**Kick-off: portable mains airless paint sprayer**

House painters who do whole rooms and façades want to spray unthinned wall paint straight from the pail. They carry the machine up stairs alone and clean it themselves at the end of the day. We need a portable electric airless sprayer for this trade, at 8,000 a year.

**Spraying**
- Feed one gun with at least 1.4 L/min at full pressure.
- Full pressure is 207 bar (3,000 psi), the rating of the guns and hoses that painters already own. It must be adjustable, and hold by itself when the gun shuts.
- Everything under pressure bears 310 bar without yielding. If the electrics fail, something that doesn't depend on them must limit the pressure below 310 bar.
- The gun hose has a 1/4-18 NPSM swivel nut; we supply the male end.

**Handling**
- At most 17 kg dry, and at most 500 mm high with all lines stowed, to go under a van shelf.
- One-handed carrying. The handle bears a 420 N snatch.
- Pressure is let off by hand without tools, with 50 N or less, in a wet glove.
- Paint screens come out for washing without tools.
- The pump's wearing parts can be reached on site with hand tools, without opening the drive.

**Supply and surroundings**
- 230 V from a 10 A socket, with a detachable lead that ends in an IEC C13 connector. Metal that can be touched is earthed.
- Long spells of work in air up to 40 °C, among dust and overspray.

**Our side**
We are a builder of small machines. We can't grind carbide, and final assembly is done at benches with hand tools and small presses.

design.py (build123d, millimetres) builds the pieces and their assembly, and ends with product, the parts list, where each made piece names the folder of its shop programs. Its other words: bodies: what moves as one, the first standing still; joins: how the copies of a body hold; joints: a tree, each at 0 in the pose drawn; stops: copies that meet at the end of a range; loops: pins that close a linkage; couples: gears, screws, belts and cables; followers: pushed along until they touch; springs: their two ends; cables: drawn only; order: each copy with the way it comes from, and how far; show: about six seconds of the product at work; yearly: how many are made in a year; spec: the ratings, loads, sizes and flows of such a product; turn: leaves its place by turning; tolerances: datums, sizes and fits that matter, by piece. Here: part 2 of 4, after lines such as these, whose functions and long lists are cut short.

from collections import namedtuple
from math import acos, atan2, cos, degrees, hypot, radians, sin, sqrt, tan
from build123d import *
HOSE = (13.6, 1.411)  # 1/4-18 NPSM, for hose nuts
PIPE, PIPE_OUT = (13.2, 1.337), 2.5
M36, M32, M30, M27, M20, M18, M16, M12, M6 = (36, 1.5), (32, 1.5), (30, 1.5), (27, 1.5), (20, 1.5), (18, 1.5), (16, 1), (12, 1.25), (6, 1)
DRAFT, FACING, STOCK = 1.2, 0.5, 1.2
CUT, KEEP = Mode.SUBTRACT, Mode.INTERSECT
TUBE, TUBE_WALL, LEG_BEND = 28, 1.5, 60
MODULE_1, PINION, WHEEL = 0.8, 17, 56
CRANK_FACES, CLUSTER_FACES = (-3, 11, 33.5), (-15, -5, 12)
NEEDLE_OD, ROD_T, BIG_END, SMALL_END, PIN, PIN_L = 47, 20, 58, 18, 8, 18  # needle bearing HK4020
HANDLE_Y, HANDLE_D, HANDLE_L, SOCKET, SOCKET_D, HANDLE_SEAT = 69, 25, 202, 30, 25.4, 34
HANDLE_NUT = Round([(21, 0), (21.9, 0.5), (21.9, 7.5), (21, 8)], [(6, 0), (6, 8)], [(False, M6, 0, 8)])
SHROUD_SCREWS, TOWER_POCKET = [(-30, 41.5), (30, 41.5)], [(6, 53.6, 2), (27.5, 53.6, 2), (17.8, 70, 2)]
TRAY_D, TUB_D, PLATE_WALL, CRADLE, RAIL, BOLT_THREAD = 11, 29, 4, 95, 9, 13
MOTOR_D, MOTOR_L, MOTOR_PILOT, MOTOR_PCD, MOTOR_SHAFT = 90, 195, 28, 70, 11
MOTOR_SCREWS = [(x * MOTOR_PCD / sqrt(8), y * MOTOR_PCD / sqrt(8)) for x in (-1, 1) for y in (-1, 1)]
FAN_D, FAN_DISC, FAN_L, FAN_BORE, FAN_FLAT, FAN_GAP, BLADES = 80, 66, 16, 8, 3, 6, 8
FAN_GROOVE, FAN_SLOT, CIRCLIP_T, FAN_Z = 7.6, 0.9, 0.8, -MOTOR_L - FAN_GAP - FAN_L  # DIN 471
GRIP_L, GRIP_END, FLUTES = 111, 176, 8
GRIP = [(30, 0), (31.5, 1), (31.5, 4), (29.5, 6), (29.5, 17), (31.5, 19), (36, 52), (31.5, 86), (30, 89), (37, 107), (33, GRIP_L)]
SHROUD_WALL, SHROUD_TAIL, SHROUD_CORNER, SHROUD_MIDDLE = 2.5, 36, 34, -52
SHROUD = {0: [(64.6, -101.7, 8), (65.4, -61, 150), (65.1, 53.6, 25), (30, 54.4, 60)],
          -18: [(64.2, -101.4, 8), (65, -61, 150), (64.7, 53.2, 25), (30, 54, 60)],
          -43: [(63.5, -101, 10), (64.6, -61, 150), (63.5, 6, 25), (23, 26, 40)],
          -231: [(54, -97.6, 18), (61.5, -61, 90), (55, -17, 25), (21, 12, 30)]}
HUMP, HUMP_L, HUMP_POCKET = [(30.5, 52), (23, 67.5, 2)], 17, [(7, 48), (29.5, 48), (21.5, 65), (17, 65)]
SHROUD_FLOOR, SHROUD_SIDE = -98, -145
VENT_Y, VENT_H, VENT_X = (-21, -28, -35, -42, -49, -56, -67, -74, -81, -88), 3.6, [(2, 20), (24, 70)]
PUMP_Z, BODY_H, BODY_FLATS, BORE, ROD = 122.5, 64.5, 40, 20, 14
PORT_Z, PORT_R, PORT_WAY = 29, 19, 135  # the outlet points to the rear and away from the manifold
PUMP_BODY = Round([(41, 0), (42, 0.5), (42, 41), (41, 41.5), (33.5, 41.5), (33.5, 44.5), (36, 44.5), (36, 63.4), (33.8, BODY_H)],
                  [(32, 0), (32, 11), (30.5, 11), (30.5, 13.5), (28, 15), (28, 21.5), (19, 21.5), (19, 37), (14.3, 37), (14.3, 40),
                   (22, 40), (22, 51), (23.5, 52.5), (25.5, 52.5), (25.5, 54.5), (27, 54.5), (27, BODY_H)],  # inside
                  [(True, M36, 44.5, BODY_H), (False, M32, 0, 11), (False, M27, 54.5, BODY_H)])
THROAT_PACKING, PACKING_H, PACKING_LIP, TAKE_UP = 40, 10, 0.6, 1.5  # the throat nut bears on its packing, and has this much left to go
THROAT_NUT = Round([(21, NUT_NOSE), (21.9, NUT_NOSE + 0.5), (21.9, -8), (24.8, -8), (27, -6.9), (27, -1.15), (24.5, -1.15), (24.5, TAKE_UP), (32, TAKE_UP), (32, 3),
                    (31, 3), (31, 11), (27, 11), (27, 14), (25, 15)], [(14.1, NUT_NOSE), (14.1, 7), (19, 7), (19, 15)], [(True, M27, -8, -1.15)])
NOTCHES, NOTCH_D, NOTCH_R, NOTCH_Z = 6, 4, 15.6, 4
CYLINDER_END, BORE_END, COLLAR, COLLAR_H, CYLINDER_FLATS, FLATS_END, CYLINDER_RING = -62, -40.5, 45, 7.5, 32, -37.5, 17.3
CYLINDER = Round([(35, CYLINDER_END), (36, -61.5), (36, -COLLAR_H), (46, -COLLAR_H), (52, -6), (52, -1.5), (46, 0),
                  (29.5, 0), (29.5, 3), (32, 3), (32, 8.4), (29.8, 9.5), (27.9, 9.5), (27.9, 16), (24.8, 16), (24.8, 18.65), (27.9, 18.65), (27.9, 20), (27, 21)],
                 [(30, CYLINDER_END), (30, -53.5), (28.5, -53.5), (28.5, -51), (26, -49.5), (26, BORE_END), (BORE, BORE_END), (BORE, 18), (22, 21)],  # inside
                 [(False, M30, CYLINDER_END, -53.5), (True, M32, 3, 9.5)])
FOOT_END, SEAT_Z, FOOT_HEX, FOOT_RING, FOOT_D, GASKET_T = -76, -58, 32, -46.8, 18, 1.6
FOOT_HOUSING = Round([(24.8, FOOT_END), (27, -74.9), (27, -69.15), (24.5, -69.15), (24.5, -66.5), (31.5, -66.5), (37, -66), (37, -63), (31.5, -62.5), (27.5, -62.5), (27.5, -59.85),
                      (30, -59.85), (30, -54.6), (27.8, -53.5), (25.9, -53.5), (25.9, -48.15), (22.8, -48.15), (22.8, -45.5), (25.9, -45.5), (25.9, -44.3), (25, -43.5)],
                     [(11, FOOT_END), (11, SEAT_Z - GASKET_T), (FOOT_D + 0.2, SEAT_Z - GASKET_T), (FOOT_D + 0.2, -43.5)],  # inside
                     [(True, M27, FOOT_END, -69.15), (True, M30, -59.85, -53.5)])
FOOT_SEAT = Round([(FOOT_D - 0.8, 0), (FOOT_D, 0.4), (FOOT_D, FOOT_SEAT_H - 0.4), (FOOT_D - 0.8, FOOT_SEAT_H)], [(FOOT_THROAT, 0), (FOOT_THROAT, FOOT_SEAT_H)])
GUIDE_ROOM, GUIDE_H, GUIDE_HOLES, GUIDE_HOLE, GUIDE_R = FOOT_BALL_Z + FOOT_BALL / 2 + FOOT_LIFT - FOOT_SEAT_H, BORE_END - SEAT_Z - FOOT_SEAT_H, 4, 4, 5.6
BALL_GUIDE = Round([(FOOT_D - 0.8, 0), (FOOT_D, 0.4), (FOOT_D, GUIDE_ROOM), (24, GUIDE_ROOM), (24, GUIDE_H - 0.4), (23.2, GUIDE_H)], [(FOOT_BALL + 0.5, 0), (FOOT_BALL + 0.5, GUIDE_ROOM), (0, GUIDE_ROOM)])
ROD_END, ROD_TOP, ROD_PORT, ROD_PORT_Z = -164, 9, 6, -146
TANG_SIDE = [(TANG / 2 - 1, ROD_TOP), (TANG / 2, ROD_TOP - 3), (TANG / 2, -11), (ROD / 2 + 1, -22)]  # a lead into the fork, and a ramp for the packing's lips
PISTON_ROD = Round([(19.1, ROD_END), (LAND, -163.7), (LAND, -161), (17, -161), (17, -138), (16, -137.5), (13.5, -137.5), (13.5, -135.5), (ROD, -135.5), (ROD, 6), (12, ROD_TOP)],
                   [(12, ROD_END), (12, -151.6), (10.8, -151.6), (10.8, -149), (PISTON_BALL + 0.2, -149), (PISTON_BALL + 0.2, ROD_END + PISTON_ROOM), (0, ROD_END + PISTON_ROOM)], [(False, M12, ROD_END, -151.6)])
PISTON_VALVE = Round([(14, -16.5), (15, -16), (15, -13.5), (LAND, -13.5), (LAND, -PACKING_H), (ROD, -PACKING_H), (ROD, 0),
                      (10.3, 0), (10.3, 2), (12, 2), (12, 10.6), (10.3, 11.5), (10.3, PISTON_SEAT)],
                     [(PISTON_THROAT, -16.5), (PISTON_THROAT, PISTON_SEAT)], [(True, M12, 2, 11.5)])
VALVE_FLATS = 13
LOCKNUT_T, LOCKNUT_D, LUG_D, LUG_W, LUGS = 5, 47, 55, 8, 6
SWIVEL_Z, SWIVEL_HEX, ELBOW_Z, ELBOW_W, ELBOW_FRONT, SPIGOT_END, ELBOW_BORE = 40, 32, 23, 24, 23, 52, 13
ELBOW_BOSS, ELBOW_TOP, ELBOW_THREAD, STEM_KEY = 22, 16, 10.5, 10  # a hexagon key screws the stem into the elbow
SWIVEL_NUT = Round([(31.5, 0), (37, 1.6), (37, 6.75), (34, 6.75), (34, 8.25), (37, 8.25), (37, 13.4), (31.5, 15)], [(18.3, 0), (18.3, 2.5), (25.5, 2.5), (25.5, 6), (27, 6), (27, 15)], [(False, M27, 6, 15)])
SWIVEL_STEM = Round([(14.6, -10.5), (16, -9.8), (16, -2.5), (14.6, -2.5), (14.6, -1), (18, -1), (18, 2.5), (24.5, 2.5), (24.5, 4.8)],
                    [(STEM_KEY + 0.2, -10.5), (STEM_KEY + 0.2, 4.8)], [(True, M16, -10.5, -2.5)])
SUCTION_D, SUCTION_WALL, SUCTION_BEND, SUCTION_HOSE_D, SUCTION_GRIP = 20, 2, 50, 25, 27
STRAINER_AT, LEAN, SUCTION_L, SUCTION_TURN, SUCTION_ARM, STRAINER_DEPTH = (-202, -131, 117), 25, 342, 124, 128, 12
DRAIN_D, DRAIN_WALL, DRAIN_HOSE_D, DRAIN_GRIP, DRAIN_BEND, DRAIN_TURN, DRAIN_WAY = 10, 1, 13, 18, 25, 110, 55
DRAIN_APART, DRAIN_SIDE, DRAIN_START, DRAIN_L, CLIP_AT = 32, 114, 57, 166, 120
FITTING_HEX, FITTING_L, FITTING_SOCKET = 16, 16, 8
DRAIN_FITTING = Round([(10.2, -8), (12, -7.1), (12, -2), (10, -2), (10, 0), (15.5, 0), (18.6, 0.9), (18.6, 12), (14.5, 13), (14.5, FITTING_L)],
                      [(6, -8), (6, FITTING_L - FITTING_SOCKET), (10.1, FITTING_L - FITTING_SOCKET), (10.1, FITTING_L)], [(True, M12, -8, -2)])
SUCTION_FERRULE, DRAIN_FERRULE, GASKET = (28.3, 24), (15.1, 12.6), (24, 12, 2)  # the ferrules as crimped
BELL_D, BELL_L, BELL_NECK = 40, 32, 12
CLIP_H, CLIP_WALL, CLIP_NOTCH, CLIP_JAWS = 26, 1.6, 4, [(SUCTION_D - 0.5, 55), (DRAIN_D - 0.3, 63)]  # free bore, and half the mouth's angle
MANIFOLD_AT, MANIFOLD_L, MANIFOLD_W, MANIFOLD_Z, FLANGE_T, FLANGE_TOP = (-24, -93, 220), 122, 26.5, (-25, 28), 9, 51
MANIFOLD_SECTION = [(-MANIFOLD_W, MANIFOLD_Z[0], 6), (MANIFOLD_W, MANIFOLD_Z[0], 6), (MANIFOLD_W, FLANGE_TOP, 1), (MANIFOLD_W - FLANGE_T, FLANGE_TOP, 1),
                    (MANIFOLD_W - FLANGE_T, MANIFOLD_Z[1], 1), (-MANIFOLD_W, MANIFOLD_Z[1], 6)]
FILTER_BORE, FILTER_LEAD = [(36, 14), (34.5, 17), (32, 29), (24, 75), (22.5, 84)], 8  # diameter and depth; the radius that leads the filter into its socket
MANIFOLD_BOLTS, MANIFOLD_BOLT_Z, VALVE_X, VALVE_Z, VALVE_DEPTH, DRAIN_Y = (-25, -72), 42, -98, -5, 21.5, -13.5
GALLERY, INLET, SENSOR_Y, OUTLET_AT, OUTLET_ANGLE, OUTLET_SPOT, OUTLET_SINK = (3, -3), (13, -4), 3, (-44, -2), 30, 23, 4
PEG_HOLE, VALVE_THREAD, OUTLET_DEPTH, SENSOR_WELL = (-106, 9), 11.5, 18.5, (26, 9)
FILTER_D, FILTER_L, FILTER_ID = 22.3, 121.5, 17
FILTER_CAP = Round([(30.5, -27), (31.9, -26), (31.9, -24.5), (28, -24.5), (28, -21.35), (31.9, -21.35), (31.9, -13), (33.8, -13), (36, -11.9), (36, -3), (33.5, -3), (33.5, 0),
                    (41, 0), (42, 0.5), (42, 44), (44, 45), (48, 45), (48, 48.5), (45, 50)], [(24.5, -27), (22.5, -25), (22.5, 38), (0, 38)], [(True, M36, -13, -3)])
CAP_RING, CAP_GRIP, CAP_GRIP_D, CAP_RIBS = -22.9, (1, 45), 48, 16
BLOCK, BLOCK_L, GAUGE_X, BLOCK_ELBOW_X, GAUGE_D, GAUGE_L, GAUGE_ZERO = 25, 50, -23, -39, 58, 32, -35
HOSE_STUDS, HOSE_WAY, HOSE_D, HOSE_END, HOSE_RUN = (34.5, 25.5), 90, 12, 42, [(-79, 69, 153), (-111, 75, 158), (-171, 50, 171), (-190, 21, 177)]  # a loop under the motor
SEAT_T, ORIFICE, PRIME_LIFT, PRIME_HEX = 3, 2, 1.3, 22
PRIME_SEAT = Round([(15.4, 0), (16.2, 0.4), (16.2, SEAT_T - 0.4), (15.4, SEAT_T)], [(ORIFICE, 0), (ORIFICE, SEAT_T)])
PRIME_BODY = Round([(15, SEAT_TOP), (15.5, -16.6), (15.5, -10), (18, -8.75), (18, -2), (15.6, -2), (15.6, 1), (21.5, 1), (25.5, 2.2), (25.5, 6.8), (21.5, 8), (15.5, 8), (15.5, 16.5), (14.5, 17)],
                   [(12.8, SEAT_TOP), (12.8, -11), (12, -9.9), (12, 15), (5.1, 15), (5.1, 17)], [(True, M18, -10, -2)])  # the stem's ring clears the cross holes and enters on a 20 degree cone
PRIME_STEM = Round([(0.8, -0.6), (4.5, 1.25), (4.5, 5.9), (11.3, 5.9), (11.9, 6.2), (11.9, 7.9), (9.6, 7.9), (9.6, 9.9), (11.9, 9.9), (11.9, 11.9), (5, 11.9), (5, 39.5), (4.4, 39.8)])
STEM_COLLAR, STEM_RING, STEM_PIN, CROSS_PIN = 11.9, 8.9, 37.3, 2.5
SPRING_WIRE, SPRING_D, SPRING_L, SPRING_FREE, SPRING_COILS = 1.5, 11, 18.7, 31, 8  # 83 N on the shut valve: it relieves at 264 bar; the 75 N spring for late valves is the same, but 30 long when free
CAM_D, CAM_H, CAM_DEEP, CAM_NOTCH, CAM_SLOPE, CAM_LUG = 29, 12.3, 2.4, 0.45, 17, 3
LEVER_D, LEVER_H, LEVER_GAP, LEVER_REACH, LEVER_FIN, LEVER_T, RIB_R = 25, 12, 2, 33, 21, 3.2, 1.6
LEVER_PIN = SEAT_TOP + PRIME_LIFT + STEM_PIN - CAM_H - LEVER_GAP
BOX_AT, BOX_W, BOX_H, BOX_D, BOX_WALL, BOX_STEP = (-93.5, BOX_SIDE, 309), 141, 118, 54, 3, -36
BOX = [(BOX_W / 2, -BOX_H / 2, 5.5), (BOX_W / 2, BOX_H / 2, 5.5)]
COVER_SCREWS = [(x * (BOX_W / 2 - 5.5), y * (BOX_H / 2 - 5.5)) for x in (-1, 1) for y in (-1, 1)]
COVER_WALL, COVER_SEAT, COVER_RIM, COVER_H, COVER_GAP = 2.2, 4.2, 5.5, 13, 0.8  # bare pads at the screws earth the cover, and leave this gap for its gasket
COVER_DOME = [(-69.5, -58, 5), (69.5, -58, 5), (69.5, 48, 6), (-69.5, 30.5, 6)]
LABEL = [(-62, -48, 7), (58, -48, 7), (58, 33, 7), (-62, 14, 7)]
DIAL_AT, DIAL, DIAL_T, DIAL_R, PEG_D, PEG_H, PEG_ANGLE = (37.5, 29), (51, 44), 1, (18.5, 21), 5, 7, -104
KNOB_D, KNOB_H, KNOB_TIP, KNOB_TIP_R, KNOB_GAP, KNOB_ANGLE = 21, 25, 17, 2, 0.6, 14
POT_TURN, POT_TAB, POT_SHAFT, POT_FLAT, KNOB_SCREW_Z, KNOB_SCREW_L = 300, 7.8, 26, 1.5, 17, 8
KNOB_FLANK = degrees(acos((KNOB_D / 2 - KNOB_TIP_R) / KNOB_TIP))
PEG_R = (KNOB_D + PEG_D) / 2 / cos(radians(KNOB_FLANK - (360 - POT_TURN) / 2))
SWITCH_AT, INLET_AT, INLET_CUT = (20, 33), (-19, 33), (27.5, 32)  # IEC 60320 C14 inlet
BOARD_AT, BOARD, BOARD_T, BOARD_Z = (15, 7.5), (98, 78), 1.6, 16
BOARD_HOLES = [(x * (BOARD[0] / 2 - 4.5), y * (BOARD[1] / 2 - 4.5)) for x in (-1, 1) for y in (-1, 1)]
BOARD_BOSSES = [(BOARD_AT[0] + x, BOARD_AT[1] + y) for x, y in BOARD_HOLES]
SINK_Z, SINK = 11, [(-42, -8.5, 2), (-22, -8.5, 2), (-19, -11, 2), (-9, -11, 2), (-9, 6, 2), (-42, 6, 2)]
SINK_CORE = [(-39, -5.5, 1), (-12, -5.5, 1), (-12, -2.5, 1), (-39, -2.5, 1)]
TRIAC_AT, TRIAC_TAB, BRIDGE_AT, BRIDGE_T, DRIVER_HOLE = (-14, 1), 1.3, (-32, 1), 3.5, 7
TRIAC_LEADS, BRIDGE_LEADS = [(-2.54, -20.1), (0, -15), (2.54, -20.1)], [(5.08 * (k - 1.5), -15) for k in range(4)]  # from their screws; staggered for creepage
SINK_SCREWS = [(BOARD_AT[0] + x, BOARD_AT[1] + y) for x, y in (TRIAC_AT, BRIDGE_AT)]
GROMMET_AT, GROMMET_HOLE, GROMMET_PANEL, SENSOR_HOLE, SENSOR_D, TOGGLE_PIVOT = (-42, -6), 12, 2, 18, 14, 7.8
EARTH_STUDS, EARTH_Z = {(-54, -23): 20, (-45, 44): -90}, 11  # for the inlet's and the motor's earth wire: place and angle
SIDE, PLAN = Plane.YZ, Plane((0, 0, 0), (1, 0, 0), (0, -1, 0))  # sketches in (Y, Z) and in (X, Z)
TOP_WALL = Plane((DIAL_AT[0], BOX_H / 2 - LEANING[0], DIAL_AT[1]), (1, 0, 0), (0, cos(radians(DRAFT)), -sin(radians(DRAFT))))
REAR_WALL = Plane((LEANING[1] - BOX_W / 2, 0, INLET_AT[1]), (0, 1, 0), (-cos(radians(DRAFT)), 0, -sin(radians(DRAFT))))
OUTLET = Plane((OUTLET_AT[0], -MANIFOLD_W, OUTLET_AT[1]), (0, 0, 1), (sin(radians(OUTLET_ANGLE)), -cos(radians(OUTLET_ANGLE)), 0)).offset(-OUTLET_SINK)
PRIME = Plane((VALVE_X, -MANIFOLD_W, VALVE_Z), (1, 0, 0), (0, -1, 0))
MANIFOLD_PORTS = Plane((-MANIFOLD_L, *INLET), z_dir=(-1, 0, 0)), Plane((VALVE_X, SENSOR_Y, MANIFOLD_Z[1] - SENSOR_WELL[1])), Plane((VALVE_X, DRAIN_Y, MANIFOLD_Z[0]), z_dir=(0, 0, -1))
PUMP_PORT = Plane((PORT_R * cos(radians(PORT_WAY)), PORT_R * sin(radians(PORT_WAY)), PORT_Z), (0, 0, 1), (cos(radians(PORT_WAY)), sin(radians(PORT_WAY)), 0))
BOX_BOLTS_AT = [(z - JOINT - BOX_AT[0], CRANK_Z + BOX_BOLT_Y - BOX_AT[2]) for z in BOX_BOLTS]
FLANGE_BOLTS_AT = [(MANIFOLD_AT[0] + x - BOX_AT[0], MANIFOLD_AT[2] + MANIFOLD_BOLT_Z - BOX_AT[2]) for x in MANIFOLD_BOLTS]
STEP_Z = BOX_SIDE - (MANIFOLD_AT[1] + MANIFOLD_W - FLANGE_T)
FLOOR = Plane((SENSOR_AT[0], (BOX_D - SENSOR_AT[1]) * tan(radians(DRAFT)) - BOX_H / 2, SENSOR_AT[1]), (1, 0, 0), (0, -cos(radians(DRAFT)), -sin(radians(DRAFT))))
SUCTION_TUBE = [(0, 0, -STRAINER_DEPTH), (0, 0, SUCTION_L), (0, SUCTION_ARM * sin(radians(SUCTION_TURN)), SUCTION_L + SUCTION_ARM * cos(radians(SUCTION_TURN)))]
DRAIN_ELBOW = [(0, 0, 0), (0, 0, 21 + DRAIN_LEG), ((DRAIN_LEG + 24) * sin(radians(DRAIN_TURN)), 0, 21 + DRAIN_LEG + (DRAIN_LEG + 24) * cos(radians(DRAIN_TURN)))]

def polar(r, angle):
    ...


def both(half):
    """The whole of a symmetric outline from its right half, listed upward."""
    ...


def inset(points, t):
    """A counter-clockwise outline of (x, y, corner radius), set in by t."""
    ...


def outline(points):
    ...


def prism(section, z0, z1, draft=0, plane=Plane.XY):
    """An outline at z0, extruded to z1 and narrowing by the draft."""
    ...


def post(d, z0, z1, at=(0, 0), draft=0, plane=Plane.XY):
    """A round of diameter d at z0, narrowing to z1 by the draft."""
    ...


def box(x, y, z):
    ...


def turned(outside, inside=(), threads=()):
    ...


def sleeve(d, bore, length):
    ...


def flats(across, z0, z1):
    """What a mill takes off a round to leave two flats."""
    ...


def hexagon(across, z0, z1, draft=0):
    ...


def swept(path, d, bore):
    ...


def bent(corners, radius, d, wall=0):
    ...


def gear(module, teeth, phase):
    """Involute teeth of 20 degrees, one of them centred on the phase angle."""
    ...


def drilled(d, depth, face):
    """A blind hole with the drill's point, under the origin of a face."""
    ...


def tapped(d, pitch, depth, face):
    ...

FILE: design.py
def shroud_body(wall):
    section = lambda half, z: Pos(0, 0, z) * outline(inset(both(half), wall)).outer_wire()
    last, tail = min(SHROUD), []
    for a in (0, 15, 30, 45, 60, 75, 86):  # the rounded tail: the last outline, drawn in along a quarter circle
        fall = 1 - cos(radians(a)) + a / 5000
        wide, high = 1 - fall * (SHROUD_CORNER - wall) / (62 - wall), 1 - fall * (20 - wall) / (55 - wall)
        half = [(x * wide, SHROUD_MIDDLE + (y - SHROUD_MIDDLE) * high, r * wide) for x, y, r in inset(both(SHROUD[last]), wall)]
        tail.append(Pos(0, 0, last - (SHROUD_TAIL - wall) * sin(radians(a))) * outline(half).outer_wire())
    with BuildPart() as body:
        add(Solid.make_loft([section(half, z) for z, half in SHROUD.items()], ruled=True))
        add(Solid.make_loft(tail))
    return body.part

def shroud_openings():
    """Open toward the front: the floor round the cradle, and the side round the control box."""
    floor = prism(both([(76, -112), (76, -84)]), 1, SHROUD_FLOOR, 2)
    side = prism([(-80, -112), (-50, -112), (-50, -8, 6), (-80, -8)], 1, SHROUD_SIDE, 2)
    return [floor, side]


def shroud_vents():
    slots = [sorted(side * x for x in span) for span in VENT_X for side in (-1, 1)]
    return [prism([(a, y - VENT_H / 2), (b, y - VENT_H / 2), (b, y + VENT_H / 2), (a, y + VENT_H / 2)], -268, min(SHROUD) - 3, 1) for y in VENT_Y for a, b in slots]


def shroud_screw_holes():
    return [post(4.5, -TRAY_D, -TRAY_D - SHROUD_WALL, at) for at in SHROUD_SCREWS]


def make_shroud():
    with BuildPart() as room:
        add(shroud_body(SHROUD_WALL))
        add([prism([(side * x, y, 1.5) for x, y in HUMP_POCKET][::side], 0, SHROUD_WALL - HUMP_L, 2) for side in (-1, 1)])
        add([post(14.6, -45, -TRAY_D, at, 1.5) for at in SHROUD_SCREWS], mode=CUT)
    with BuildPart() as shroud:
        add([shroud_body(0), prism(both(HUMP), 0, -HUMP_L, 2)])
        add(room.part, mode=CUT)
        add([*shroud_openings(), *shroud_vents(), *shroud_screw_holes()], mode=CUT)
        add([post(HANDLE_D + 3.5, -20, 0, (0, HANDLE_Y), 2), *[post(10.4, -45, -TRAY_D - SHROUD_WALL, at, 1.5) for at in SHROUD_SCREWS]], mode=CUT)
    return shroud.part


def make_handle_tube():
    return sleeve(HANDLE_D, HANDLE_D - 2 * TUBE_WALL, HANDLE_L)


def make_handle_nut():
    return turned(*HANDLE_NUT)


def make_handle_grip():
    with BuildPart() as grip:
        with BuildSketch(Plane.XZ):
            with BuildLine():
                points = [(d / 2, z) for d, z in GRIP]
                Polyline((0, GRIP_L), (0, 0), *points[:6])
                ThreePointArc(*points[5:8])
                Polyline(*points[7:], (0, GRIP_L))
            make_face()
        revolve(axis=Axis.Z)
        add(post(HANDLE_D - 0.3, 0, GRIP_L - 4), mode=CUT)
        with BuildPart(mode=Mode.PRIVATE) as flute:
            with BuildLine(Plane.XZ) as path:
                ThreePointArc((18.4, 22), (20, 52), (18.4, 83))
            add(swept(path.wire(), 6, 0))
        with PolarLocations(0, FLUTES, 180 / FLUTES):
            add(flute.part, mode=CUT)
    return grip.part


# ---- Pump ----

def make_pump_body():
    with BuildPart() as body:
        add(turned(*PUMP_BODY))
        add(flats(BODY_FLATS, 0, 42), mode=CUT)
        add([post(20, 0, 6, plane=PUMP_PORT), post(PIPE[0], 0, -PORT_R, plane=PUMP_PORT)], mode=CUT)
    return body.part


def make_throat_nut():
    with BuildPart() as nut:
        add(turned(*THROAT_NUT))
        with PolarLocations(NOTCH_R, NOTCHES):
            add(post(NOTCH_D, NOTCH_Z, 15), mode=CUT)
    return nut.part


def make_cylinder():
    with BuildPart() as cylinder:
        add(with_hexagon(CYLINDER, COLLAR))
        add(flats(CYLINDER_FLATS, FLATS_END, -COLLAR_H), mode=CUT)
    return cylinder.part


def make_foot_housing():
    return with_hexagon(FOOT_HOUSING, FOOT_HEX)


def make_foot_seat():
    return turned(*FOOT_SEAT)


def make_ball_guide():
    with BuildPart() as guide:
        add(turned(*BALL_GUIDE))
        with PolarLocations(GUIDE_R, GUIDE_HOLES):
            add(post(GUIDE_HOLE, 1, 20), mode=CUT)
    return guide.part


def make_piston_rod():
    with BuildPart() as rod:
        add(turned(*PISTON_ROD))
        add([prism([(side * y, z) for y, z in [(ROD, ROD_TOP), *TANG_SIDE]][::side], -ROD, ROD, plane=SIDE) for side in (-1, 1)], mode=CUT)
        add([post(PIN + 0.03, -10, 10, plane=PLAN), post(ROD_PORT, -10, 10, (0, ROD_PORT_Z), plane=PLAN)], mode=CUT)
    return rod.part


def make_piston_valve():
    with BuildPart() as valve:
        add(turned(*PISTON_VALVE))
        add(flats(VALVE_FLATS, -16.5, -13.5), mode=CUT)
    return valve.part


def locknut_outline():
    root, points = sqrt(LOCKNUT_D**2 - LUG_W**2) / 2, []
    for k in range(LUGS):
        for x, y, r in [(root, -LUG_W / 2, 1.2), (LUG_D / 2, -LUG_W / 2, 1.5), (LUG_D / 2, LUG_W / 2, 1.5), (root, LUG_W / 2, 1.2), (*polar(LOCKNUT_D / 2 + 1.5, 180 / LUGS), 18)]:
            points.append((*polar(hypot(x, y), degrees(atan2(y, x)) + 360 * k / LUGS), r))
    return points


def make_locknut():
    with BuildPart() as nut:
        add(prism(locknut_outline(), 0, LOCKNUT_T))
        add(post(M36[0], 0, LOCKNUT_T), mode=CUT)
    return nut.part


def with_hexagon(piece, across):
    with BuildPart() as part:
        add(turned(*piece))
        add(hexagon(across, -99, 99), mode=KEEP)
    return part.part


# ---- Suction and drain lines ----

def make_swivel_nut():
    return with_hexagon(SWIVEL_NUT, SWIVEL_HEX)


def make_swivel_stem():
    with BuildPart() as stem:
        add(turned(*SWIVEL_STEM))
        add(hexagon(STEM_KEY, -20, 20), mode=CUT)
    return stem.part


def elbow_cores(reach=0):
    """The passage along the spigot and the one down from the top, run on outward by reach."""
    grown = lambda d, length: d + 2 * length * tan(radians(0.8))
    return [post(grown(ELBOW_BORE, SPIGOT_END + reach), SPIGOT_END + reach, -6, draft=0.8, plane=SIDE), post(grown(14.6, 1 + reach), ELBOW_TOP + 1 + reach, -7, draft=0.8)]

def elbow_casting():
    w = ELBOW_W / 2
    with BuildPart() as elbow:
        for side in (-1, 1):
            add(prism([(-w, -w, w - 1), (ELBOW_FRONT, -w, 2), (ELBOW_FRONT, w, 2), (-w, w, 2)], 0, side * w, DRAFT, PLAN))
        fillet(elbow.faces().filter_by(Plane.XZ).edges(), 1.5)
        add([post(ELBOW_BOSS, 8, ELBOW_TOP), post(SUCTION_D, ELBOW_FRONT - 1, SPIGOT_END, plane=SIDE)])
        chamfer(elbow.edges().group_by(Axis.X)[-1], 1)
        add(elbow_cores(), mode=CUT)
    return elbow.part


def make_suction_elbow():
    with BuildPart() as elbow:
        add(elbow_casting())
        add([post(M16[0], ELBOW_TOP, ELBOW_TOP - ELBOW_THREAD), post(M16[0] - M16[1], ELBOW_TOP, ELBOW_TOP - ELBOW_THREAD - 2 * M16[1])], mode=CUT)
    return elbow.part


def make_suction_tube():
    return bent(SUCTION_TUBE, SUCTION_BEND, SUCTION_D, SUCTION_WALL)


def make_suction_ferrule():
    return sleeve(*SUCTION_FERRULE, SUCTION_GRIP)


def make_drain_ferrule():
    return sleeve(*DRAIN_FERRULE, DRAIN_GRIP)


def make_drain_fitting():
    return with_hexagon(DRAIN_FITTING, FITTING_HEX)


def make_drain_elbow():
    return bent(DRAIN_ELBOW, DRAIN_BEND, DRAIN_D, DRAIN_WALL)


def make_drain_tube():
    return sleeve(DRAIN_D, DRAIN_D - 2 * DRAIN_WALL, DRAIN_L)


def bell(neck):
    return turned([(16.5, 0), (17.2, BELL_NECK), (26, BELL_NECK + 2.5), (BELL_D - 0.3, BELL_L - 4), (BELL_D, BELL_L)],
                  [*neck, (M12[0], BELL_NECK + 1.5), (23.4, BELL_NECK + 4.5), (BELL_D - 4.6, BELL_L - 3.5), (BELL_D - 4.3, BELL_L)])


def make_deflector():
    return bell([(M12[0], 0)])


def clip_notches(reach=12):
    half = CLIP_NOTCH / 2 + reach * tan(radians(2))
    return [prism(both([(20, -half), (20, half)]), x + way * reach, x - way * deep, 2, SIDE) for x, way, deep in ((0, -1, 6), (DRAIN_APART, 1, 0))]


def jaws(d, mouth):
    """A C that grips a tube, open toward +X, with lips that lead the tube in."""
    r, outer = d / 2, d / 2 + CLIP_WALL
    nip = Vector(polar(r, mouth))
    lip = [nip, nip + polar(d / 4 + 1, 40), nip + polar(d / 4 + 1, 40) + polar(CLIP_WALL, 130), Vector(polar(outer, mouth + 140 / d))]
    with BuildSketch() as section:
        with BuildLine():
            for side in (-1, 1):
                Polyline(*[(p.X, side * p.Y) for p in lip])
            for p, back in ((lip[0], r), (lip[-1], outer)):
                ThreePointArc(p, (-back, 0), (p.X, -p.Y))
        make_face()
    return section.sketch


def make_tube_clip():
    with BuildSketch() as section:
        add([Rot(0, 0, 180) * jaws(*CLIP_JAWS[0]), Pos(DRAIN_APART, 0) * jaws(*CLIP_JAWS[1])])
        with Locations((DRAIN_APART / 2 + 2.5, 0)):
            Rectangle(DRAIN_APART - 16.5, CLIP_WALL)
    with BuildPart() as clip:
        add([prism(section.face(), 0, side * CLIP_H / 2, 0.55) for side in (-1, 1)])
        add(clip_notches(), mode=CUT)
    return clip.part


# ---- Manifold ----

def make_manifold():
    (inlet, sensor, drain), (room, room_end) = MANIFOLD_PORTS, FILTER_BORE[-2]
    with BuildPart() as lead:
        add(post(room, 0, -room_end - FILTER_LEAD, plane=SIDE))
        fillet(lead.edges().sort_by(Axis.X)[0], FILTER_LEAD)
    with BuildPart() as manifold:
        add(prism(MANIFOLD_SECTION, 0, -MANIFOLD_L, plane=SIDE))
        add([post(d, 0, -depth, plane=SIDE) for d, depth in FILTER_BORE], mode=CUT)
        add([lead.part, post(34.5, -17, -18.25, draft=45, plane=SIDE)], mode=CUT)
        add([post(8, 0, VALVE_X - 2, GALLERY, plane=SIDE), drilled(6, MANIFOLD_L + VALVE_X + 2, inlet), tapped(*PIPE, 11.5, inlet)], mode=CUT)
        add([post(M18[0], 0, -VALVE_THREAD, plane=PRIME), post(16.5, 0, -VALVE_DEPTH, plane=PRIME), drilled(6, MANIFOLD_W + INLET[0] + 1, PRIME)], mode=CUT)
        add([post(SENSOR_WELL[0], 0, SENSOR_WELL[1], plane=sensor), tapped(*PIPE, 11.5, sensor), drilled(4, sensor.origin.Z - VALVE_Z, sensor), tapped(*M12, 9, drain), drilled(5, 15, drain)], mode=CUT)
        add([post(OUTLET_SPOT, 0, 20, plane=OUTLET), post(PIPE[0], 0, -OUTLET_DEPTH, plane=OUTLET)], mode=CUT)
        add([post(6, -MANIFOLD_W, FLANGE_T - MANIFOLD_W, (x, MANIFOLD_BOLT_Z), plane=PLAN) for x in MANIFOLD_BOLTS], mode=CUT)
        add(drilled(3, 3, Plane((PEG_HOLE[0], -MANIFOLD_W, PEG_HOLE[1]), z_dir=(0, -1, 0))), mode=CUT)
    return manifold.part


def make_gauge_block():
    w = BLOCK / 2
    with BuildPart() as block:
        add(box((-BLOCK_L, 0), (-w, w), (-w, w)))
        add([tapped(*PIPE, 11.5, Plane.YZ), drilled(6, -BLOCK_ELBOW_X, Plane.YZ)], mode=CUT)
        add([tapped(*PIPE, 11.5, face) for face in (Plane((GAUGE_X, -w, 0), z_dir=(0, -1, 0)), Plane((BLOCK_ELBOW_X, 0, -w), z_dir=(0, 0, -1)))], mode=CUT)
    return block.part


def make_filter_cap():
    return turned(*FILTER_CAP)


def make_cap_grip():
    low, high = CAP_GRIP
    with BuildPart() as grip:
        add(post(CAP_GRIP_D, high, low, draft=0.7))
        with PolarLocations(0, CAP_RIBS, 180 / CAP_RIBS):
            add(prism([(22.6, -2.3), (28, -4.3), (28, 4.3), (22.6, 2.3)], low - 1, high - 1.5, 0.7), mode=CUT)
        add(turned(FILTER_CAP.outside), mode=CUT)
    return grip.part


def make_filter_core():
    with BuildPart() as core:
        for side in (-1, 1):
            add(prism([(-FILTER_ID / 2 + 0.2, 0), (FILTER_ID / 2 - 0.2, 0), (FILTER_ID / 2 - 0.2, FILTER_L), (-FILTER_ID / 2 + 0.2, FILTER_L)], 0, side, 2, PLAN))
            add(prism([(-1.1, 0), (1.1, 0), (1.1, FILTER_L), (-1.1, FILTER_L)], 0, side * (FILTER_ID / 2 - 0.25), 2, PLAN))
    return core.part


def make_prime_seat():
    return turned(*PRIME_SEAT)


def make_prime_body():
    with BuildPart() as body:
        add(with_hexagon(PRIME_BODY, PRIME_HEX))
        add(post(4, -10, 10, (0, -MANIFOLD_W - DRAIN_Y), plane=PLAN), mode=CUT)
    return body.part


def make_prime_stem():
    with BuildPart() as stem:
        add(turned(*PRIME_STEM))
        add(post(CROSS_PIN, -5, 5, (0, STEM_PIN), plane=SIDE), mode=CUT)
    return stem.part


def make_prime_spring():
    return sleeve(SPRING_D, SPRING_D - 2 * SPRING_WIRE, SPRING_L)


def make_cam_base():
    """The lever's ribs lie in the shallow notch when the valve is open, and over the deep valley when it is shut."""
    vee = lambda deep: [(0, CAM_H - deep), (4 / tan(radians(CAM_SLOPE)), CAM_H - deep + 4), (-4 / tan(radians(CAM_SLOPE)), CAM_H - deep + 4)]
    a, b = LEVER_T / 2, LEVER_T / 2 + CAM_LUG
    with BuildPart() as base:
        add(post(CAM_D, 0, CAM_H, draft=DRAFT))
        add([prism([(a, -17.5), (b, -17.5), (b, -12), (a, -12)], 0, CAM_H - 1.5, 0.5), prism([(-17.5, a), (-12, a), (-12, b), (-17.5, b)], 0, CAM_H - 1.5, 0.5)])
        add([prism(vee(CAM_DEEP), -20, 20, plane=SIDE), prism(vee(CAM_NOTCH), -20, 20, plane=PLAN)], mode=CUT)
        add([hexagon(PRIME_HEX + 0.4, 0, 8.3, 0.6), post(16.2, 0, CAM_H, draft=0.5)], mode=CUT)
    return base.part


def lever_moulding():
    rib_z = RIB_R / cos(radians(CAM_SLOPE)) - CAM_NOTCH - LEVER_GAP
    arrow = [(0, -9), (3.5, -3), (1.5, -3), (1.5, 8), (-1.5, 8), (-1.5, -3), (-3.5, -3)]
    with BuildPart() as lever:
        add(post(LEVER_D, 0, LEVER_H, draft=DRAFT))
        add(prism(both([(LEVER_T / 2, -LEVER_REACH, 1.5), (LEVER_T / 2, -11)]), 0, LEVER_H - 1, DRAFT))
        add(prism(both([(LEVER_T / 2, -LEVER_FIN, 1.2), (LEVER_T / 2, -15.2)]), 0, -5, 0.5))  # meets the stops, and ends short of the gauge
        add(prism([(0, rib_z - RIB_R * sqrt(2), RIB_R), (2.7, 0.44 + rib_z), (2.7, 1), (-2.7, 1), (-2.7, 0.44 + rib_z)], -11.8, 11.8, plane=PLAN))
        add(post(LEVER_D - 6, -3, LEVER_H - 2.4, draft=DRAFT), mode=CUT)
        add(post(8.6, LEVER_H - 2, 5, draft=DRAFT))
        add([post(5.25, 4.8, LEVER_H - 1.8, draft=DRAFT), prism(arrow, LEVER_H - 0.4, LEVER_H)], mode=CUT)
    return lever.part


def make_prime_lever():
    with BuildPart() as lever:
        add(lever_moulding())
        add(post(CROSS_PIN, -20, 20, (0, LEVER_PIN), plane=SIDE), mode=CUT)
    return lever.part


# ---- Control box ----

def box_body(wall):
    with BuildPart() as body:
        add(prism(inset(both(BOX), wall), BOX_D, wall, DRAFT))
        add(prism(both([(90, -90), (90, BOX_STEP + wall + 0.5)]), -1, STEP_Z + wall, 3), mode=CUT)
    return body.part


def dial_marks():
    """Five steps of the scale, an arrow toward high pressure, minus and plus."""
    low, high = DIAL_R
    with BuildSketch() as marks:
        for k in range(5):
            a, b = 195 - 44 * k, 155 - 44 * k
            with BuildLine():
                CenterArc((0, 0), high, b, a - b)
                CenterArc((0, 0), high - 1.2 - 0.4 * k, b, a - b)
                for angle in (a, b):
                    Line(polar(high, angle), polar(high - 1.2 - 0.4 * k, angle))
            make_face()
        Polygon(polar(low + 1, -44), polar(high + 2, -25), polar(low - 2, -25), align=None)
        with Locations(polar(low + 2, 210), polar(low + 3, -58)):
            Rectangle(5, 1.4)
        with Locations(polar(low + 3, -58)):
            Rectangle(1.4, 5)
    return marks.sketch


def box_openings():
    """In the back, the top, the rear wall and the floor."""
    inlet = [(INLET_AT[0] + x, y, 2) for x, y in both([(INLET_CUT[0] / 2, -INLET_CUT[1] / 2), (INLET_CUT[0] / 2, INLET_CUT[1] / 2)])]
    back = [post(7, -1, BOX_WALL, at, 3) for at in BOX_BOLTS_AT] + [post(7, STEP_Z - 1, STEP_Z + BOX_WALL, at, 3) for at in FLANGE_BOLTS_AT] + [post(GROMMET_HOLE, 0, GROMMET_PANEL, GROMMET_AT)]
    top = [post(7.6, 2, -BOX_WALL, draft=2, plane=TOP_WALL), post(3.3, 2, -BOX_WALL, (POT_TAB, 0), 2, TOP_WALL)]
    rear = [post(12.4, 0, -BOX_WALL, (SWITCH_AT[0], 0), 2, REAR_WALL), prism(inset(inlet, -0.1), 0, -BOX_WALL, 2, REAR_WALL)]
    return back, top, rear, [post(SENSOR_HOLE + 0.2, 0, -BOX_WALL, draft=2, plane=FLOOR)]


def box_casting():
    dial = both([(DIAL[0] / 2, -DIAL[1] / 2), (DIAL[0] / 2, DIAL[1] / 2)])
    with BuildPart() as casting:
        add(box_body(0))
        add(box_body(BOX_WALL), mode=CUT)
        add([post(9.6, STEP_Z + 1 if y < 0 else 1, BOX_D, (x * 0.99, y * 0.99), 0.8) for x, y in COVER_SCREWS])
        add([post(7, BOX_D - 1, BOX_D + COVER_GAP, at, 2) for at in COVER_SCREWS])
        add([post(8.5, 1, BOARD_Z, at, 2) for at in BOARD_BOSSES] + [post(10, 1, EARTH_Z, at, 2) for at in EARTH_STUDS])
        add(Pos(BOARD_AT) * prism(SINK, SINK_Z, 1, -2))
        add(Pos(BOARD_AT) * prism(SINK_CORE, SINK_Z - 4, 0, -3), mode=CUT)
        add([prism(dial, -1, DIAL_T, 8, TOP_WALL), post(PEG_D, DIAL_T, DIAL_T + PEG_H, polar(PEG_R, PEG_ANGLE), 2.5, TOP_WALL)])
        add([prism(face, DIAL_T - 0.4, DIAL_T + 0.1, plane=TOP_WALL) for face in dial_marks().faces()], mode=CUT)
        add([post(20, BOX_WALL, GROMMET_PANEL, GROMMET_AT, 20), *[hole for wall in box_openings() for hole in wall]], mode=CUT)
    return casting.part


def make_control_box():
    with BuildPart() as case:
        add(box_casting())
        add([tapped(4, 0.7, 9, Plane((*at, BOX_D + COVER_GAP))) for at in COVER_SCREWS] + [tapped(3, 0.5, 7.5, Plane((*at, BOARD_Z))) for at in BOARD_BOSSES], mode=CUT)
        add([tapped(4, 0.7, 6.4, Plane((*at, EARTH_Z))) for at in EARTH_STUDS] + [tapped(3, 0.5, 7.5, Plane((*at, SINK_Z))) for at in SINK_SCREWS], mode=CUT)
    return case.part


def cover_body(wall):
    top = [(-66, -55, 5), (65, -55, 5), (65, 41, 6), (-66, 21, 6)]
    with BuildPart() as body:
        add(prism(inset(both(BOX), wall), 0, COVER_RIM - wall, 3))
        add(Solid.make_loft([Pos(0, 0, z - wall) * outline(inset(points, wall)).outer_wire() for points, z in ((COVER_DOME, COVER_RIM), (top, COVER_H))], ruled=True))
        for x, y in COVER_SCREWS:
            add(prism(inset([(x + x / abs(x) * 8 + u, y + y / abs(y) * 8 + v, 6) for u, v in both([(14, -14), (14, 14)])], -wall), COVER_H + 1, COVER_SEAT if not wall else -1, 4), mode=CUT)
    return body.part


def make_cover_gasket():
    """As pressed; the box's pads stand in its holes."""
    with BuildPart() as gasket:
        add(prism(both(BOX), 0, COVER_GAP))
        add(prism(inset(both(BOX), BOX_WALL), 0, COVER_GAP), mode=CUT)
        add([post(10.8, 0, COVER_GAP, at) for at in COVER_SCREWS])
        add([post(7.4, 0, COVER_GAP, at) for at in COVER_SCREWS], mode=CUT)
    return gasket.part


def make_box_cover():
    with BuildPart() as cover:
        add(cover_body(0))
        add([cover_body(COVER_WALL), prism(LABEL, COVER_H + 0.1, COVER_H - 0.5, 20), *[post(4.5, 0, COVER_SEAT, at) for at in COVER_SCREWS]], mode=CUT)
    return cover.part


def knob_body(wall):
    """A barrel with a pointer that slopes down to its tip."""
    r, top = KNOB_D / 2 - wall, KNOB_H - 1.3 * wall
    with BuildPart() as body:
        add(post(2 * r, 0, top, draft=DRAFT))
        add(prism([(0, 0), polar(r - 0.3, -KNOB_FLANK), ((r - 0.3) / cos(radians(KNOB_FLANK)), 0, max(KNOB_TIP_R - wall, 0.8)), polar(r - 0.3, KNOB_FLANK)], 0, top - 1, DRAFT))
        add(prism([(KNOB_D / 2, top - 1), (25, top - 13), (25, 30), (KNOB_D / 2, 30)], -12, 12, plane=PLAN), mode=CUT)
    return body.part

def knob_moulding():
    seat = POT_SHAFT - BOX_WALL - DIAL_T - KNOB_GAP
    with BuildPart() as knob:
        add(knob_body(0))
        with PolarLocations(KNOB_D / 2 - 0.6, 13, 90, 180, endpoint=True):
            add(post(2.4, 0, KNOB_H - 1, draft=1.5))
        add([knob_body(1.8), post(KNOB_D - 4, KNOB_H + 1, KNOB_H - 0.6, draft=10)], mode=CUT)
        add([post(10.4, KNOB_H - 2, 6, draft=DRAFT), prism(both([(3.1, 0), (3.1, 8.6)]), KNOB_H - 2, KNOB_SCREW_Z - 3.5, DRAFT)])
        with BuildSketch():
            Circle(3.06)
            split(bisect_by=Plane.XZ.offset(-POT_FLAT - 0.1), keep=Keep.TOP)
        extrude(amount=seat, mode=CUT)
        add(post(6.6, 6, seat - 8, draft=DRAFT), mode=CUT)
    return knob.part


def make_pressure_knob():
    with BuildPart() as knob:
        add(knob_moulding())
        add(post(3, 0, -KNOB_D, (0, KNOB_SCREW_Z), plane=PLAN), mode=CUT)  # for the set screw
    return knob.part

def make_control_board():
    with BuildPart() as board:
        with BuildSketch():
            Rectangle(*BOARD)
            with Locations(*BOARD_HOLES):
                Circle(1.6, mode=CUT)
            for at, leads, hole in ((TRIAC_AT, TRIAC_LEADS, 1.1), (BRIDGE_AT, BRIDGE_LEADS, 1.6)):
                with Locations(at):
                    Circle(DRIVER_HOLE / 2, mode=CUT)
                    with Locations(*leads):
                        Circle(hole / 2, mode=CUT)
        extrude(amount=BOARD_T)
    return board.part


# ---- Bought parts ----

def make_screw(d, length, head, height):
    """Pan head with a cross recess."""
    with BuildPart() as screw:
        add(turned([(0.78 * d, -length), (d, 0.12 * d - length), (d, 0), (head, 0), (head, 0.45 * height), (0.85 * head, 0.8 * height), (0.6 * head, height)]))
        with Locations((0, 0, height)):
            Box(0.55 * head, 0.12 * head, height, mode=CUT)
            Box(0.12 * head, 0.55 * head, height, mode=CUT)
    return screw.part


def make_cap_screw(length):
    with BuildPart() as screw:
        add(turned([(3.8, -length), (5, 0.6 - length), (5, 0), (8.5, 0), (8.5, 4.5), (7.7, 5)]))
        add(hexagon(4, 2.25, 5), mode=CUT)
    return screw.part


def make_set_screw(length):
    with BuildPart() as screw:
        add(turned([(2.3, -length), (3, 0.35 - length), (3, 0)]))
        add(hexagon(1.5, -2, 0), mode=CUT)
    return screw.part


def make_flange_bolt(length):
    with BuildPart() as bolt:
        add([turned([(4.6, -length), (6, 1 - length), (6, 0), (14.2, 0), (14.2, 1.1), (10, 2)]), hexagon(10, 1, 6.6)])
    return bolt.part


def make_dowel(d, length):
    return turned([(d - 1, 0), (d, 0.5), (d, length - 0.5), (d - 1, length)])


def make_pump_pin():
    with BuildPart() as pin:
        add(make_dowel(PIN, PIN_L))
        add(tapped(5, 0.8, 8, Plane.XY.offset(PIN_L)), mode=CUT)  # a screw draws it out through the hatch
    return pin.part


def make_key(key):
    with BuildPart() as piece:
        with BuildSketch():
            SlotOverall(key.length, key.width)
        extrude(amount=key.width)
        chamfer(piece.edges().filter_by(Plane.XY), 0.3)
    return piece.part


def make_o_ring(bore, cord):
    return Solid.make_torus((bore + cord) / 2, cord / 2)


def cup_wall(od):
    return 1 if od > 20 else 0.5


def make_needle_cup(bore, od, width):
    w, t = width / 2, cup_wall(od)
    return turned([(od - 1.2 * t, -w), (od, 0.6 * t - w), (od, w - 0.6 * t), (od - 1.2 * t, w)],
                  [(bore + t, -w), (bore + t, t - w), (od - 2 * t, t - w), (od - 2 * t, w - t), (bore + t, w - t), (bore + t, w)])


def make_needles(bore, od, width):
    d, cage = (od - bore) / 2 - cup_wall(od), width - 2 * cup_wall(od) - 0.2
    with BuildPart() as needles:
        add(Pos(0, 0, -cage / 2) * sleeve(bore + 1.5 * d, bore + 0.6 * d, cage))
        with PolarLocations((bore + d) / 2, int(2.45 * (bore + d) / d)):
            Cylinder(d / 2 - 0.01, cage - 1.2)
    return needles.part


def make_packing(bore, od):
    """Three V-rings, their free lips toward the top, between two glands."""
    side = lambda d, out: [(d, 0), (d, 2.5), *[p for z in (2.5, 4.5, 6.5) for p in ((d - out, z + 0.1), (d + out, z + 1.9))], (d, 8.5), (d, PACKING_H)]
    return turned(side(od, PACKING_LIP), side(bore, -PACKING_LIP))


def make_ball(d):
    return Solid.make_sphere(d / 2)


def make_spring_pin():
    with BuildPart() as pin:
        add([post(CROSS_PIN, -12, 12)])
        add([post(CROSS_PIN - 1, -12, 12), box((0, 2), (-0.2, 0.2), (-12, 12))], mode=CUT)
    return pin.part


def make_tube_plug():
    with BuildPart() as plug:
        add(turned([(TUBE - 5.4, -13), (TUBE - 5.4, 0), (TUBE, 0), (TUBE, 2.4), (TUBE - 2.4, 3.6)], [(TUBE - 8.6, -13), (TUBE - 8.6, 0), (0, 0)]))
        with Locations(*[(0, 0, -2.8 * k) for k in range(1, 5)]):
            add(sleeve(TUBE - 2 * TUBE_WALL + 0.6, TUBE - 6, 0.9))
    return plug.part


def make_motor():
    with BuildPart() as motor:
        add(turned([(60, -MOTOR_L), (MOTOR_D - 6, 8 - MOTOR_L), (MOTOR_D - 6, 32 - MOTOR_L), (MOTOR_D, 32 - MOTOR_L), (MOTOR_D, -1), (MOTOR_D - 2, 0), (MOTOR_PILOT - 0.04, 0), (MOTOR_PILOT - 0.04, 3)]))
        add(post(18, -MOTOR_D / 2, MOTOR_D / 2, (0, 20 - MOTOR_L), plane=SIDE))  # brush caps
        add([post(MOTOR_SHAFT + 0.08, -MOTOR_L, 3), *[post(5, 0, -11, at) for at in MOTOR_SCREWS]], mode=CUT)
    return motor.part


def make_motor_shaft():
    end, groove = FAN_Z + FAN_L, FAN_Z - FAN_SLOT
    with BuildPart() as shaft:
        add([post(MOTOR_SHAFT, end, TUB_D + CLUSTER_FACES[0]), post(FAN_BORE, FAN_Z, end), post(FAN_GROOVE, groove, FAN_Z), post(FAN_BORE, groove - 1.5, groove)])
        add(prism(gear(MODULE_1, PINION, 180), TUB_D + CLUSTER_FACES[0] - 1, TUB_D + CLUSTER_FACES[1]))
        add(box((FAN_FLAT, 9), (-9, 9), (groove - 1.5, end)), mode=CUT)
    return shaft.part


def make_circlip():
    inner, lug, eyes = FAN_GROOVE / 2, 3.2, (-2.1, 2.1)
    with BuildPart() as ring:
        with BuildSketch() as flat:
            with Locations((0, 0.3)):
                Circle(inner + 1.2)
            with Locations(*[(x, -0.6 * inner) for x in eyes]):
                Rectangle(2.4, inner + lug, align=(Align.CENTER, Align.MAX))
            Circle(inner + lug, mode=KEEP)
            Circle(inner, mode=CUT)
            Rectangle(1.8, inner + 2 * lug, align=(Align.CENTER, Align.MAX), mode=CUT)
            fillet(flat.vertices(), 0.2)
            with Locations(*[(x, -5.4) for x in eyes]):
                Circle(0.6, mode=CUT)
        extrude(amount=CIRCLIP_T)
    return ring.part


def make_strainer():
    with BuildPart() as strainer:
        add([Rot(0, 0, 40) * hexagon(34, -15, 0), turned([(24, -33), (36, -29), (38, -19), (40, -19), (40, -14)])])
        add([post(M20[0], 0, -STRAINER_DEPTH - 1), turned([(23, -32), (34.4, -28.2), (36.4, -19), (16, -STRAINER_DEPTH - 1)])], mode=CUT)
        with PolarLocations(18, 30):
            with Locations((0, 0, -22), (0, 0, -26)):
                Box(6, 2.2, 2.6, mode=CUT)
    return strainer.part


def make_filter():
    with BuildPart() as mesh:
        end = [(FILTER_D - 1.4, 0), (FILTER_D, 1.2), (FILTER_D, 6), (20, 7.5)]
        add(turned([*end, *[(d, FILTER_L - z) for d, z in reversed(end)]], [(FILTER_ID, 0), (FILTER_ID, FILTER_L)]))
        with PolarLocations(9, 12):
            with Locations((0, 0, 33), (0, 0, FILTER_L - 33)):
                Box(4, 2.5, 50, mode=CUT)
    return mesh.part


def make_gauge():
    with BuildPart() as gauge:
        add(turned([(11.6, -11), (PIPE[0], -10), (PIPE[0], 0), (14, 0), (14, 8), (50, 8), (54, 10),
                    (54, GAUGE_L - 7), (GAUGE_D, GAUGE_L - 7), (GAUGE_D, GAUGE_L - 1), (GAUGE_D - 2, GAUGE_L)]))
        add([hexagon(14.5, 0, 8)])
        add([post(GAUGE_D - 8, GAUGE_L, GAUGE_L - 6), make_gauge_window(), post(3, -11, 2), post(2.1, GAUGE_L - 6, GAUGE_L - 10)], mode=CUT)
        with Locations((0, 0, GAUGE_L - 6)):
            with PolarLocations(22, 11, GAUGE_ZERO, -270, endpoint=True):
                Box(4, 0.7, 0.6, mode=CUT)
    return gauge.part


def make_gauge_window():
    return post(GAUGE_D - 6, GAUGE_L - 3, GAUGE_L - 1)


def make_gauge_pointer():
    with BuildPart() as pointer:
        add([post(2, GAUGE_L - 10, GAUGE_L - 4.5), post(4, GAUGE_L - 5, GAUGE_L - 4.4), prism([(-18, -1.2), (20, -0.3), (20, 0.3), (-18, 1.2)], GAUGE_L - 5, GAUGE_L - 4.5)])
    return pointer.part


def make_transducer():
    with BuildPart() as sensor:
        add([turned([(11.6, -11), (PIPE[0], -10), (PIPE[0], 0), (SENSOR_D, 0), (SENSOR_D, 19), (8, 22)]), hexagon(17, 0, 6)])
        add(post(3, -11, 0), mode=CUT)
    return sensor.part


def make_hose_elbow():
    up, out = [turned([(14, 0), (14, end - 11), (d, end - 11), (d, end - 1), (11.6, end)]) for (d, _), end in zip((PIPE, HOSE), HOSE_STUDS)]
    with BuildPart() as elbow:
        add([box((-8, 8), (-8, 8), (-8, 8)), up, SIDE * out])
        add([post(6, -3, 40), post(6, -3, 40, plane=SIDE)], mode=CUT)
    return elbow.part


def make_hose_end():
    with BuildPart() as end:
        add([hexagon(17, 0, 15), post(16, 15, HOSE_END)])
        add([post(HOSE[0], 0, 9), post(6, 0, HOSE_END), post(HOSE_D, 20, HOSE_END)], mode=CUT)
    return end.part


def bent_leads(leads, z, width):
    """Flat leads that leave a package at height z, and are bent up through the board."""
    top = BOARD_Z + BOARD_T + 1 - SINK_Z
    return [box((x - width / 2, x + width / 2), *run) for x, y in leads for run in (((y, -10), (z, z + 0.5)), ((y - 0.25, y + 0.25), (z, top)))]


def make_triac():  # TO-220
    with BuildPart() as triac:
        add([box((-5.1, 5.1), (-12.8, 2.8), (0, TRIAC_TAB)), box((-5.1, 5.1), (-12.8, -3.6), (0, 4.5)), *bent_leads(TRIAC_LEADS, 2.5, 0.85)])
        add(post(3.8, 0, TRIAC_TAB), mode=CUT)
    return triac.part


def make_bridge_rectifier():  # GBU
    with BuildPart() as bridge:
        add([prism([(-11, -11), (11, -11), (11, 7.5), (-7.8, 7.5), (-11, 4.3)], 0, BRIDGE_T), *bent_leads(BRIDGE_LEADS, 2, 1.25)])
        add(post(3.8, 0, BRIDGE_T), mode=CUT)
    return bridge.part


def make_potentiometer():
    with BuildPart() as pot:
        add([post(16.5, -8.5, 0), post(7, 0, 7), box((-7, 7), (-12.5, 0), (-3.3, -1.9)), box((POT_TAB - 0.45, POT_TAB + 0.45), (-1.2, 1.2), (-0.5, 1.5))])
        with Locations((-5, -8.75, -3.55), (0, -8.75, -3.55), (5, -8.75, -3.55)):
            Box(2.2, 17.5, 0.5)
        add(post(6.12, -1.5, 7), mode=CUT)
    return pot.part


def make_pot_shaft():
    with BuildPart() as shaft:
        add(turned([(6, -1.4), (6, POT_SHAFT - 0.5), (5, POT_SHAFT)]))
        add(box((-5, 5), (POT_FLAT, 5), (10, POT_SHAFT)), mode=CUT)
    return shaft.part


def make_pot_nut():
    with BuildPart() as nut:
        add([post(11.6, 0, 0.5), hexagon(10, 0.5, 2.5)])
        add(post(7.06, 0, 3), mode=CUT)
    return nut.part


def make_switch():
    with BuildPart() as switch:
        add([box((-14.5, 14.5), (-9.5, 9.5), (-20, 0)), post(12, 0, 12)])
        with Locations(*[(x, y, -24) for x in (-9.5, 0) for y in (-5.25, 5.25)]):
            Box(0.8, 6.3, 8)
        add(post(8.74, 3, 12), mode=CUT)
    return switch.part


def make_switch_lever():
    with BuildPart() as lever:
        Sphere(4.32)
        Cone(2.04, 3, 18.7, align=(Align.CENTER, Align.CENTER, Align.MIN))
        with Locations((0, 0, 18.7)):
            Sphere(3)
    return lever.part


def make_switch_nut():
    with BuildPart() as nut:
        add(hexagon(14, 0, 2.5))
        add(post(12, 0, 3), mode=CUT)
    return nut.part


def make_switch_boot():
    """Screwed on the switch's bush; its lip bears on the lever's ball."""
    return turned([(15, BOX_WALL + 2.5), (15, 12), (13.6, 13)], [(12, BOX_WALL + 2.5), (12, 12), (9, 12), (9, 10.6), (6.2, 10.6), (7.6, 13)])


def make_inlet():
    w, h = INLET_CUT[0] / 2, INLET_CUT[1] / 2
    with BuildPart() as inlet:
        add([prism(both([(15.5, -18, 2), (15.5, 18, 2)]), 0, 3), prism(both([(w - 0.2, 0.2 - h, 2.3), (w - 0.2, h - 0.2, 2.3)]), 0, -24)])
        add([prism(both([(12.3, -3.3), (12.3, 8.3), (7.3, 13.3)]), 3, -13.5), box((-12, 12), (-14.2, -6.2), (2, 3))], mode=CUT)
        for x, y in ((-7, 3), (7, 3), (0, 7)):
            add([box((x - 1, x + 1), (y - 2, y + 2), (-14, 1.5)), box((x - 0.4, x + 0.4), (y - 3.15, y + 3.15), (-32, -24))])
        add([prism([(s * (w - 0.5), -10), (s * (w + 0.7), -3.1), (s * (w - 0.5), -3.1)][::s], -4, 4, plane=PLAN) for s in (-1, 1)])
    return inlet.part
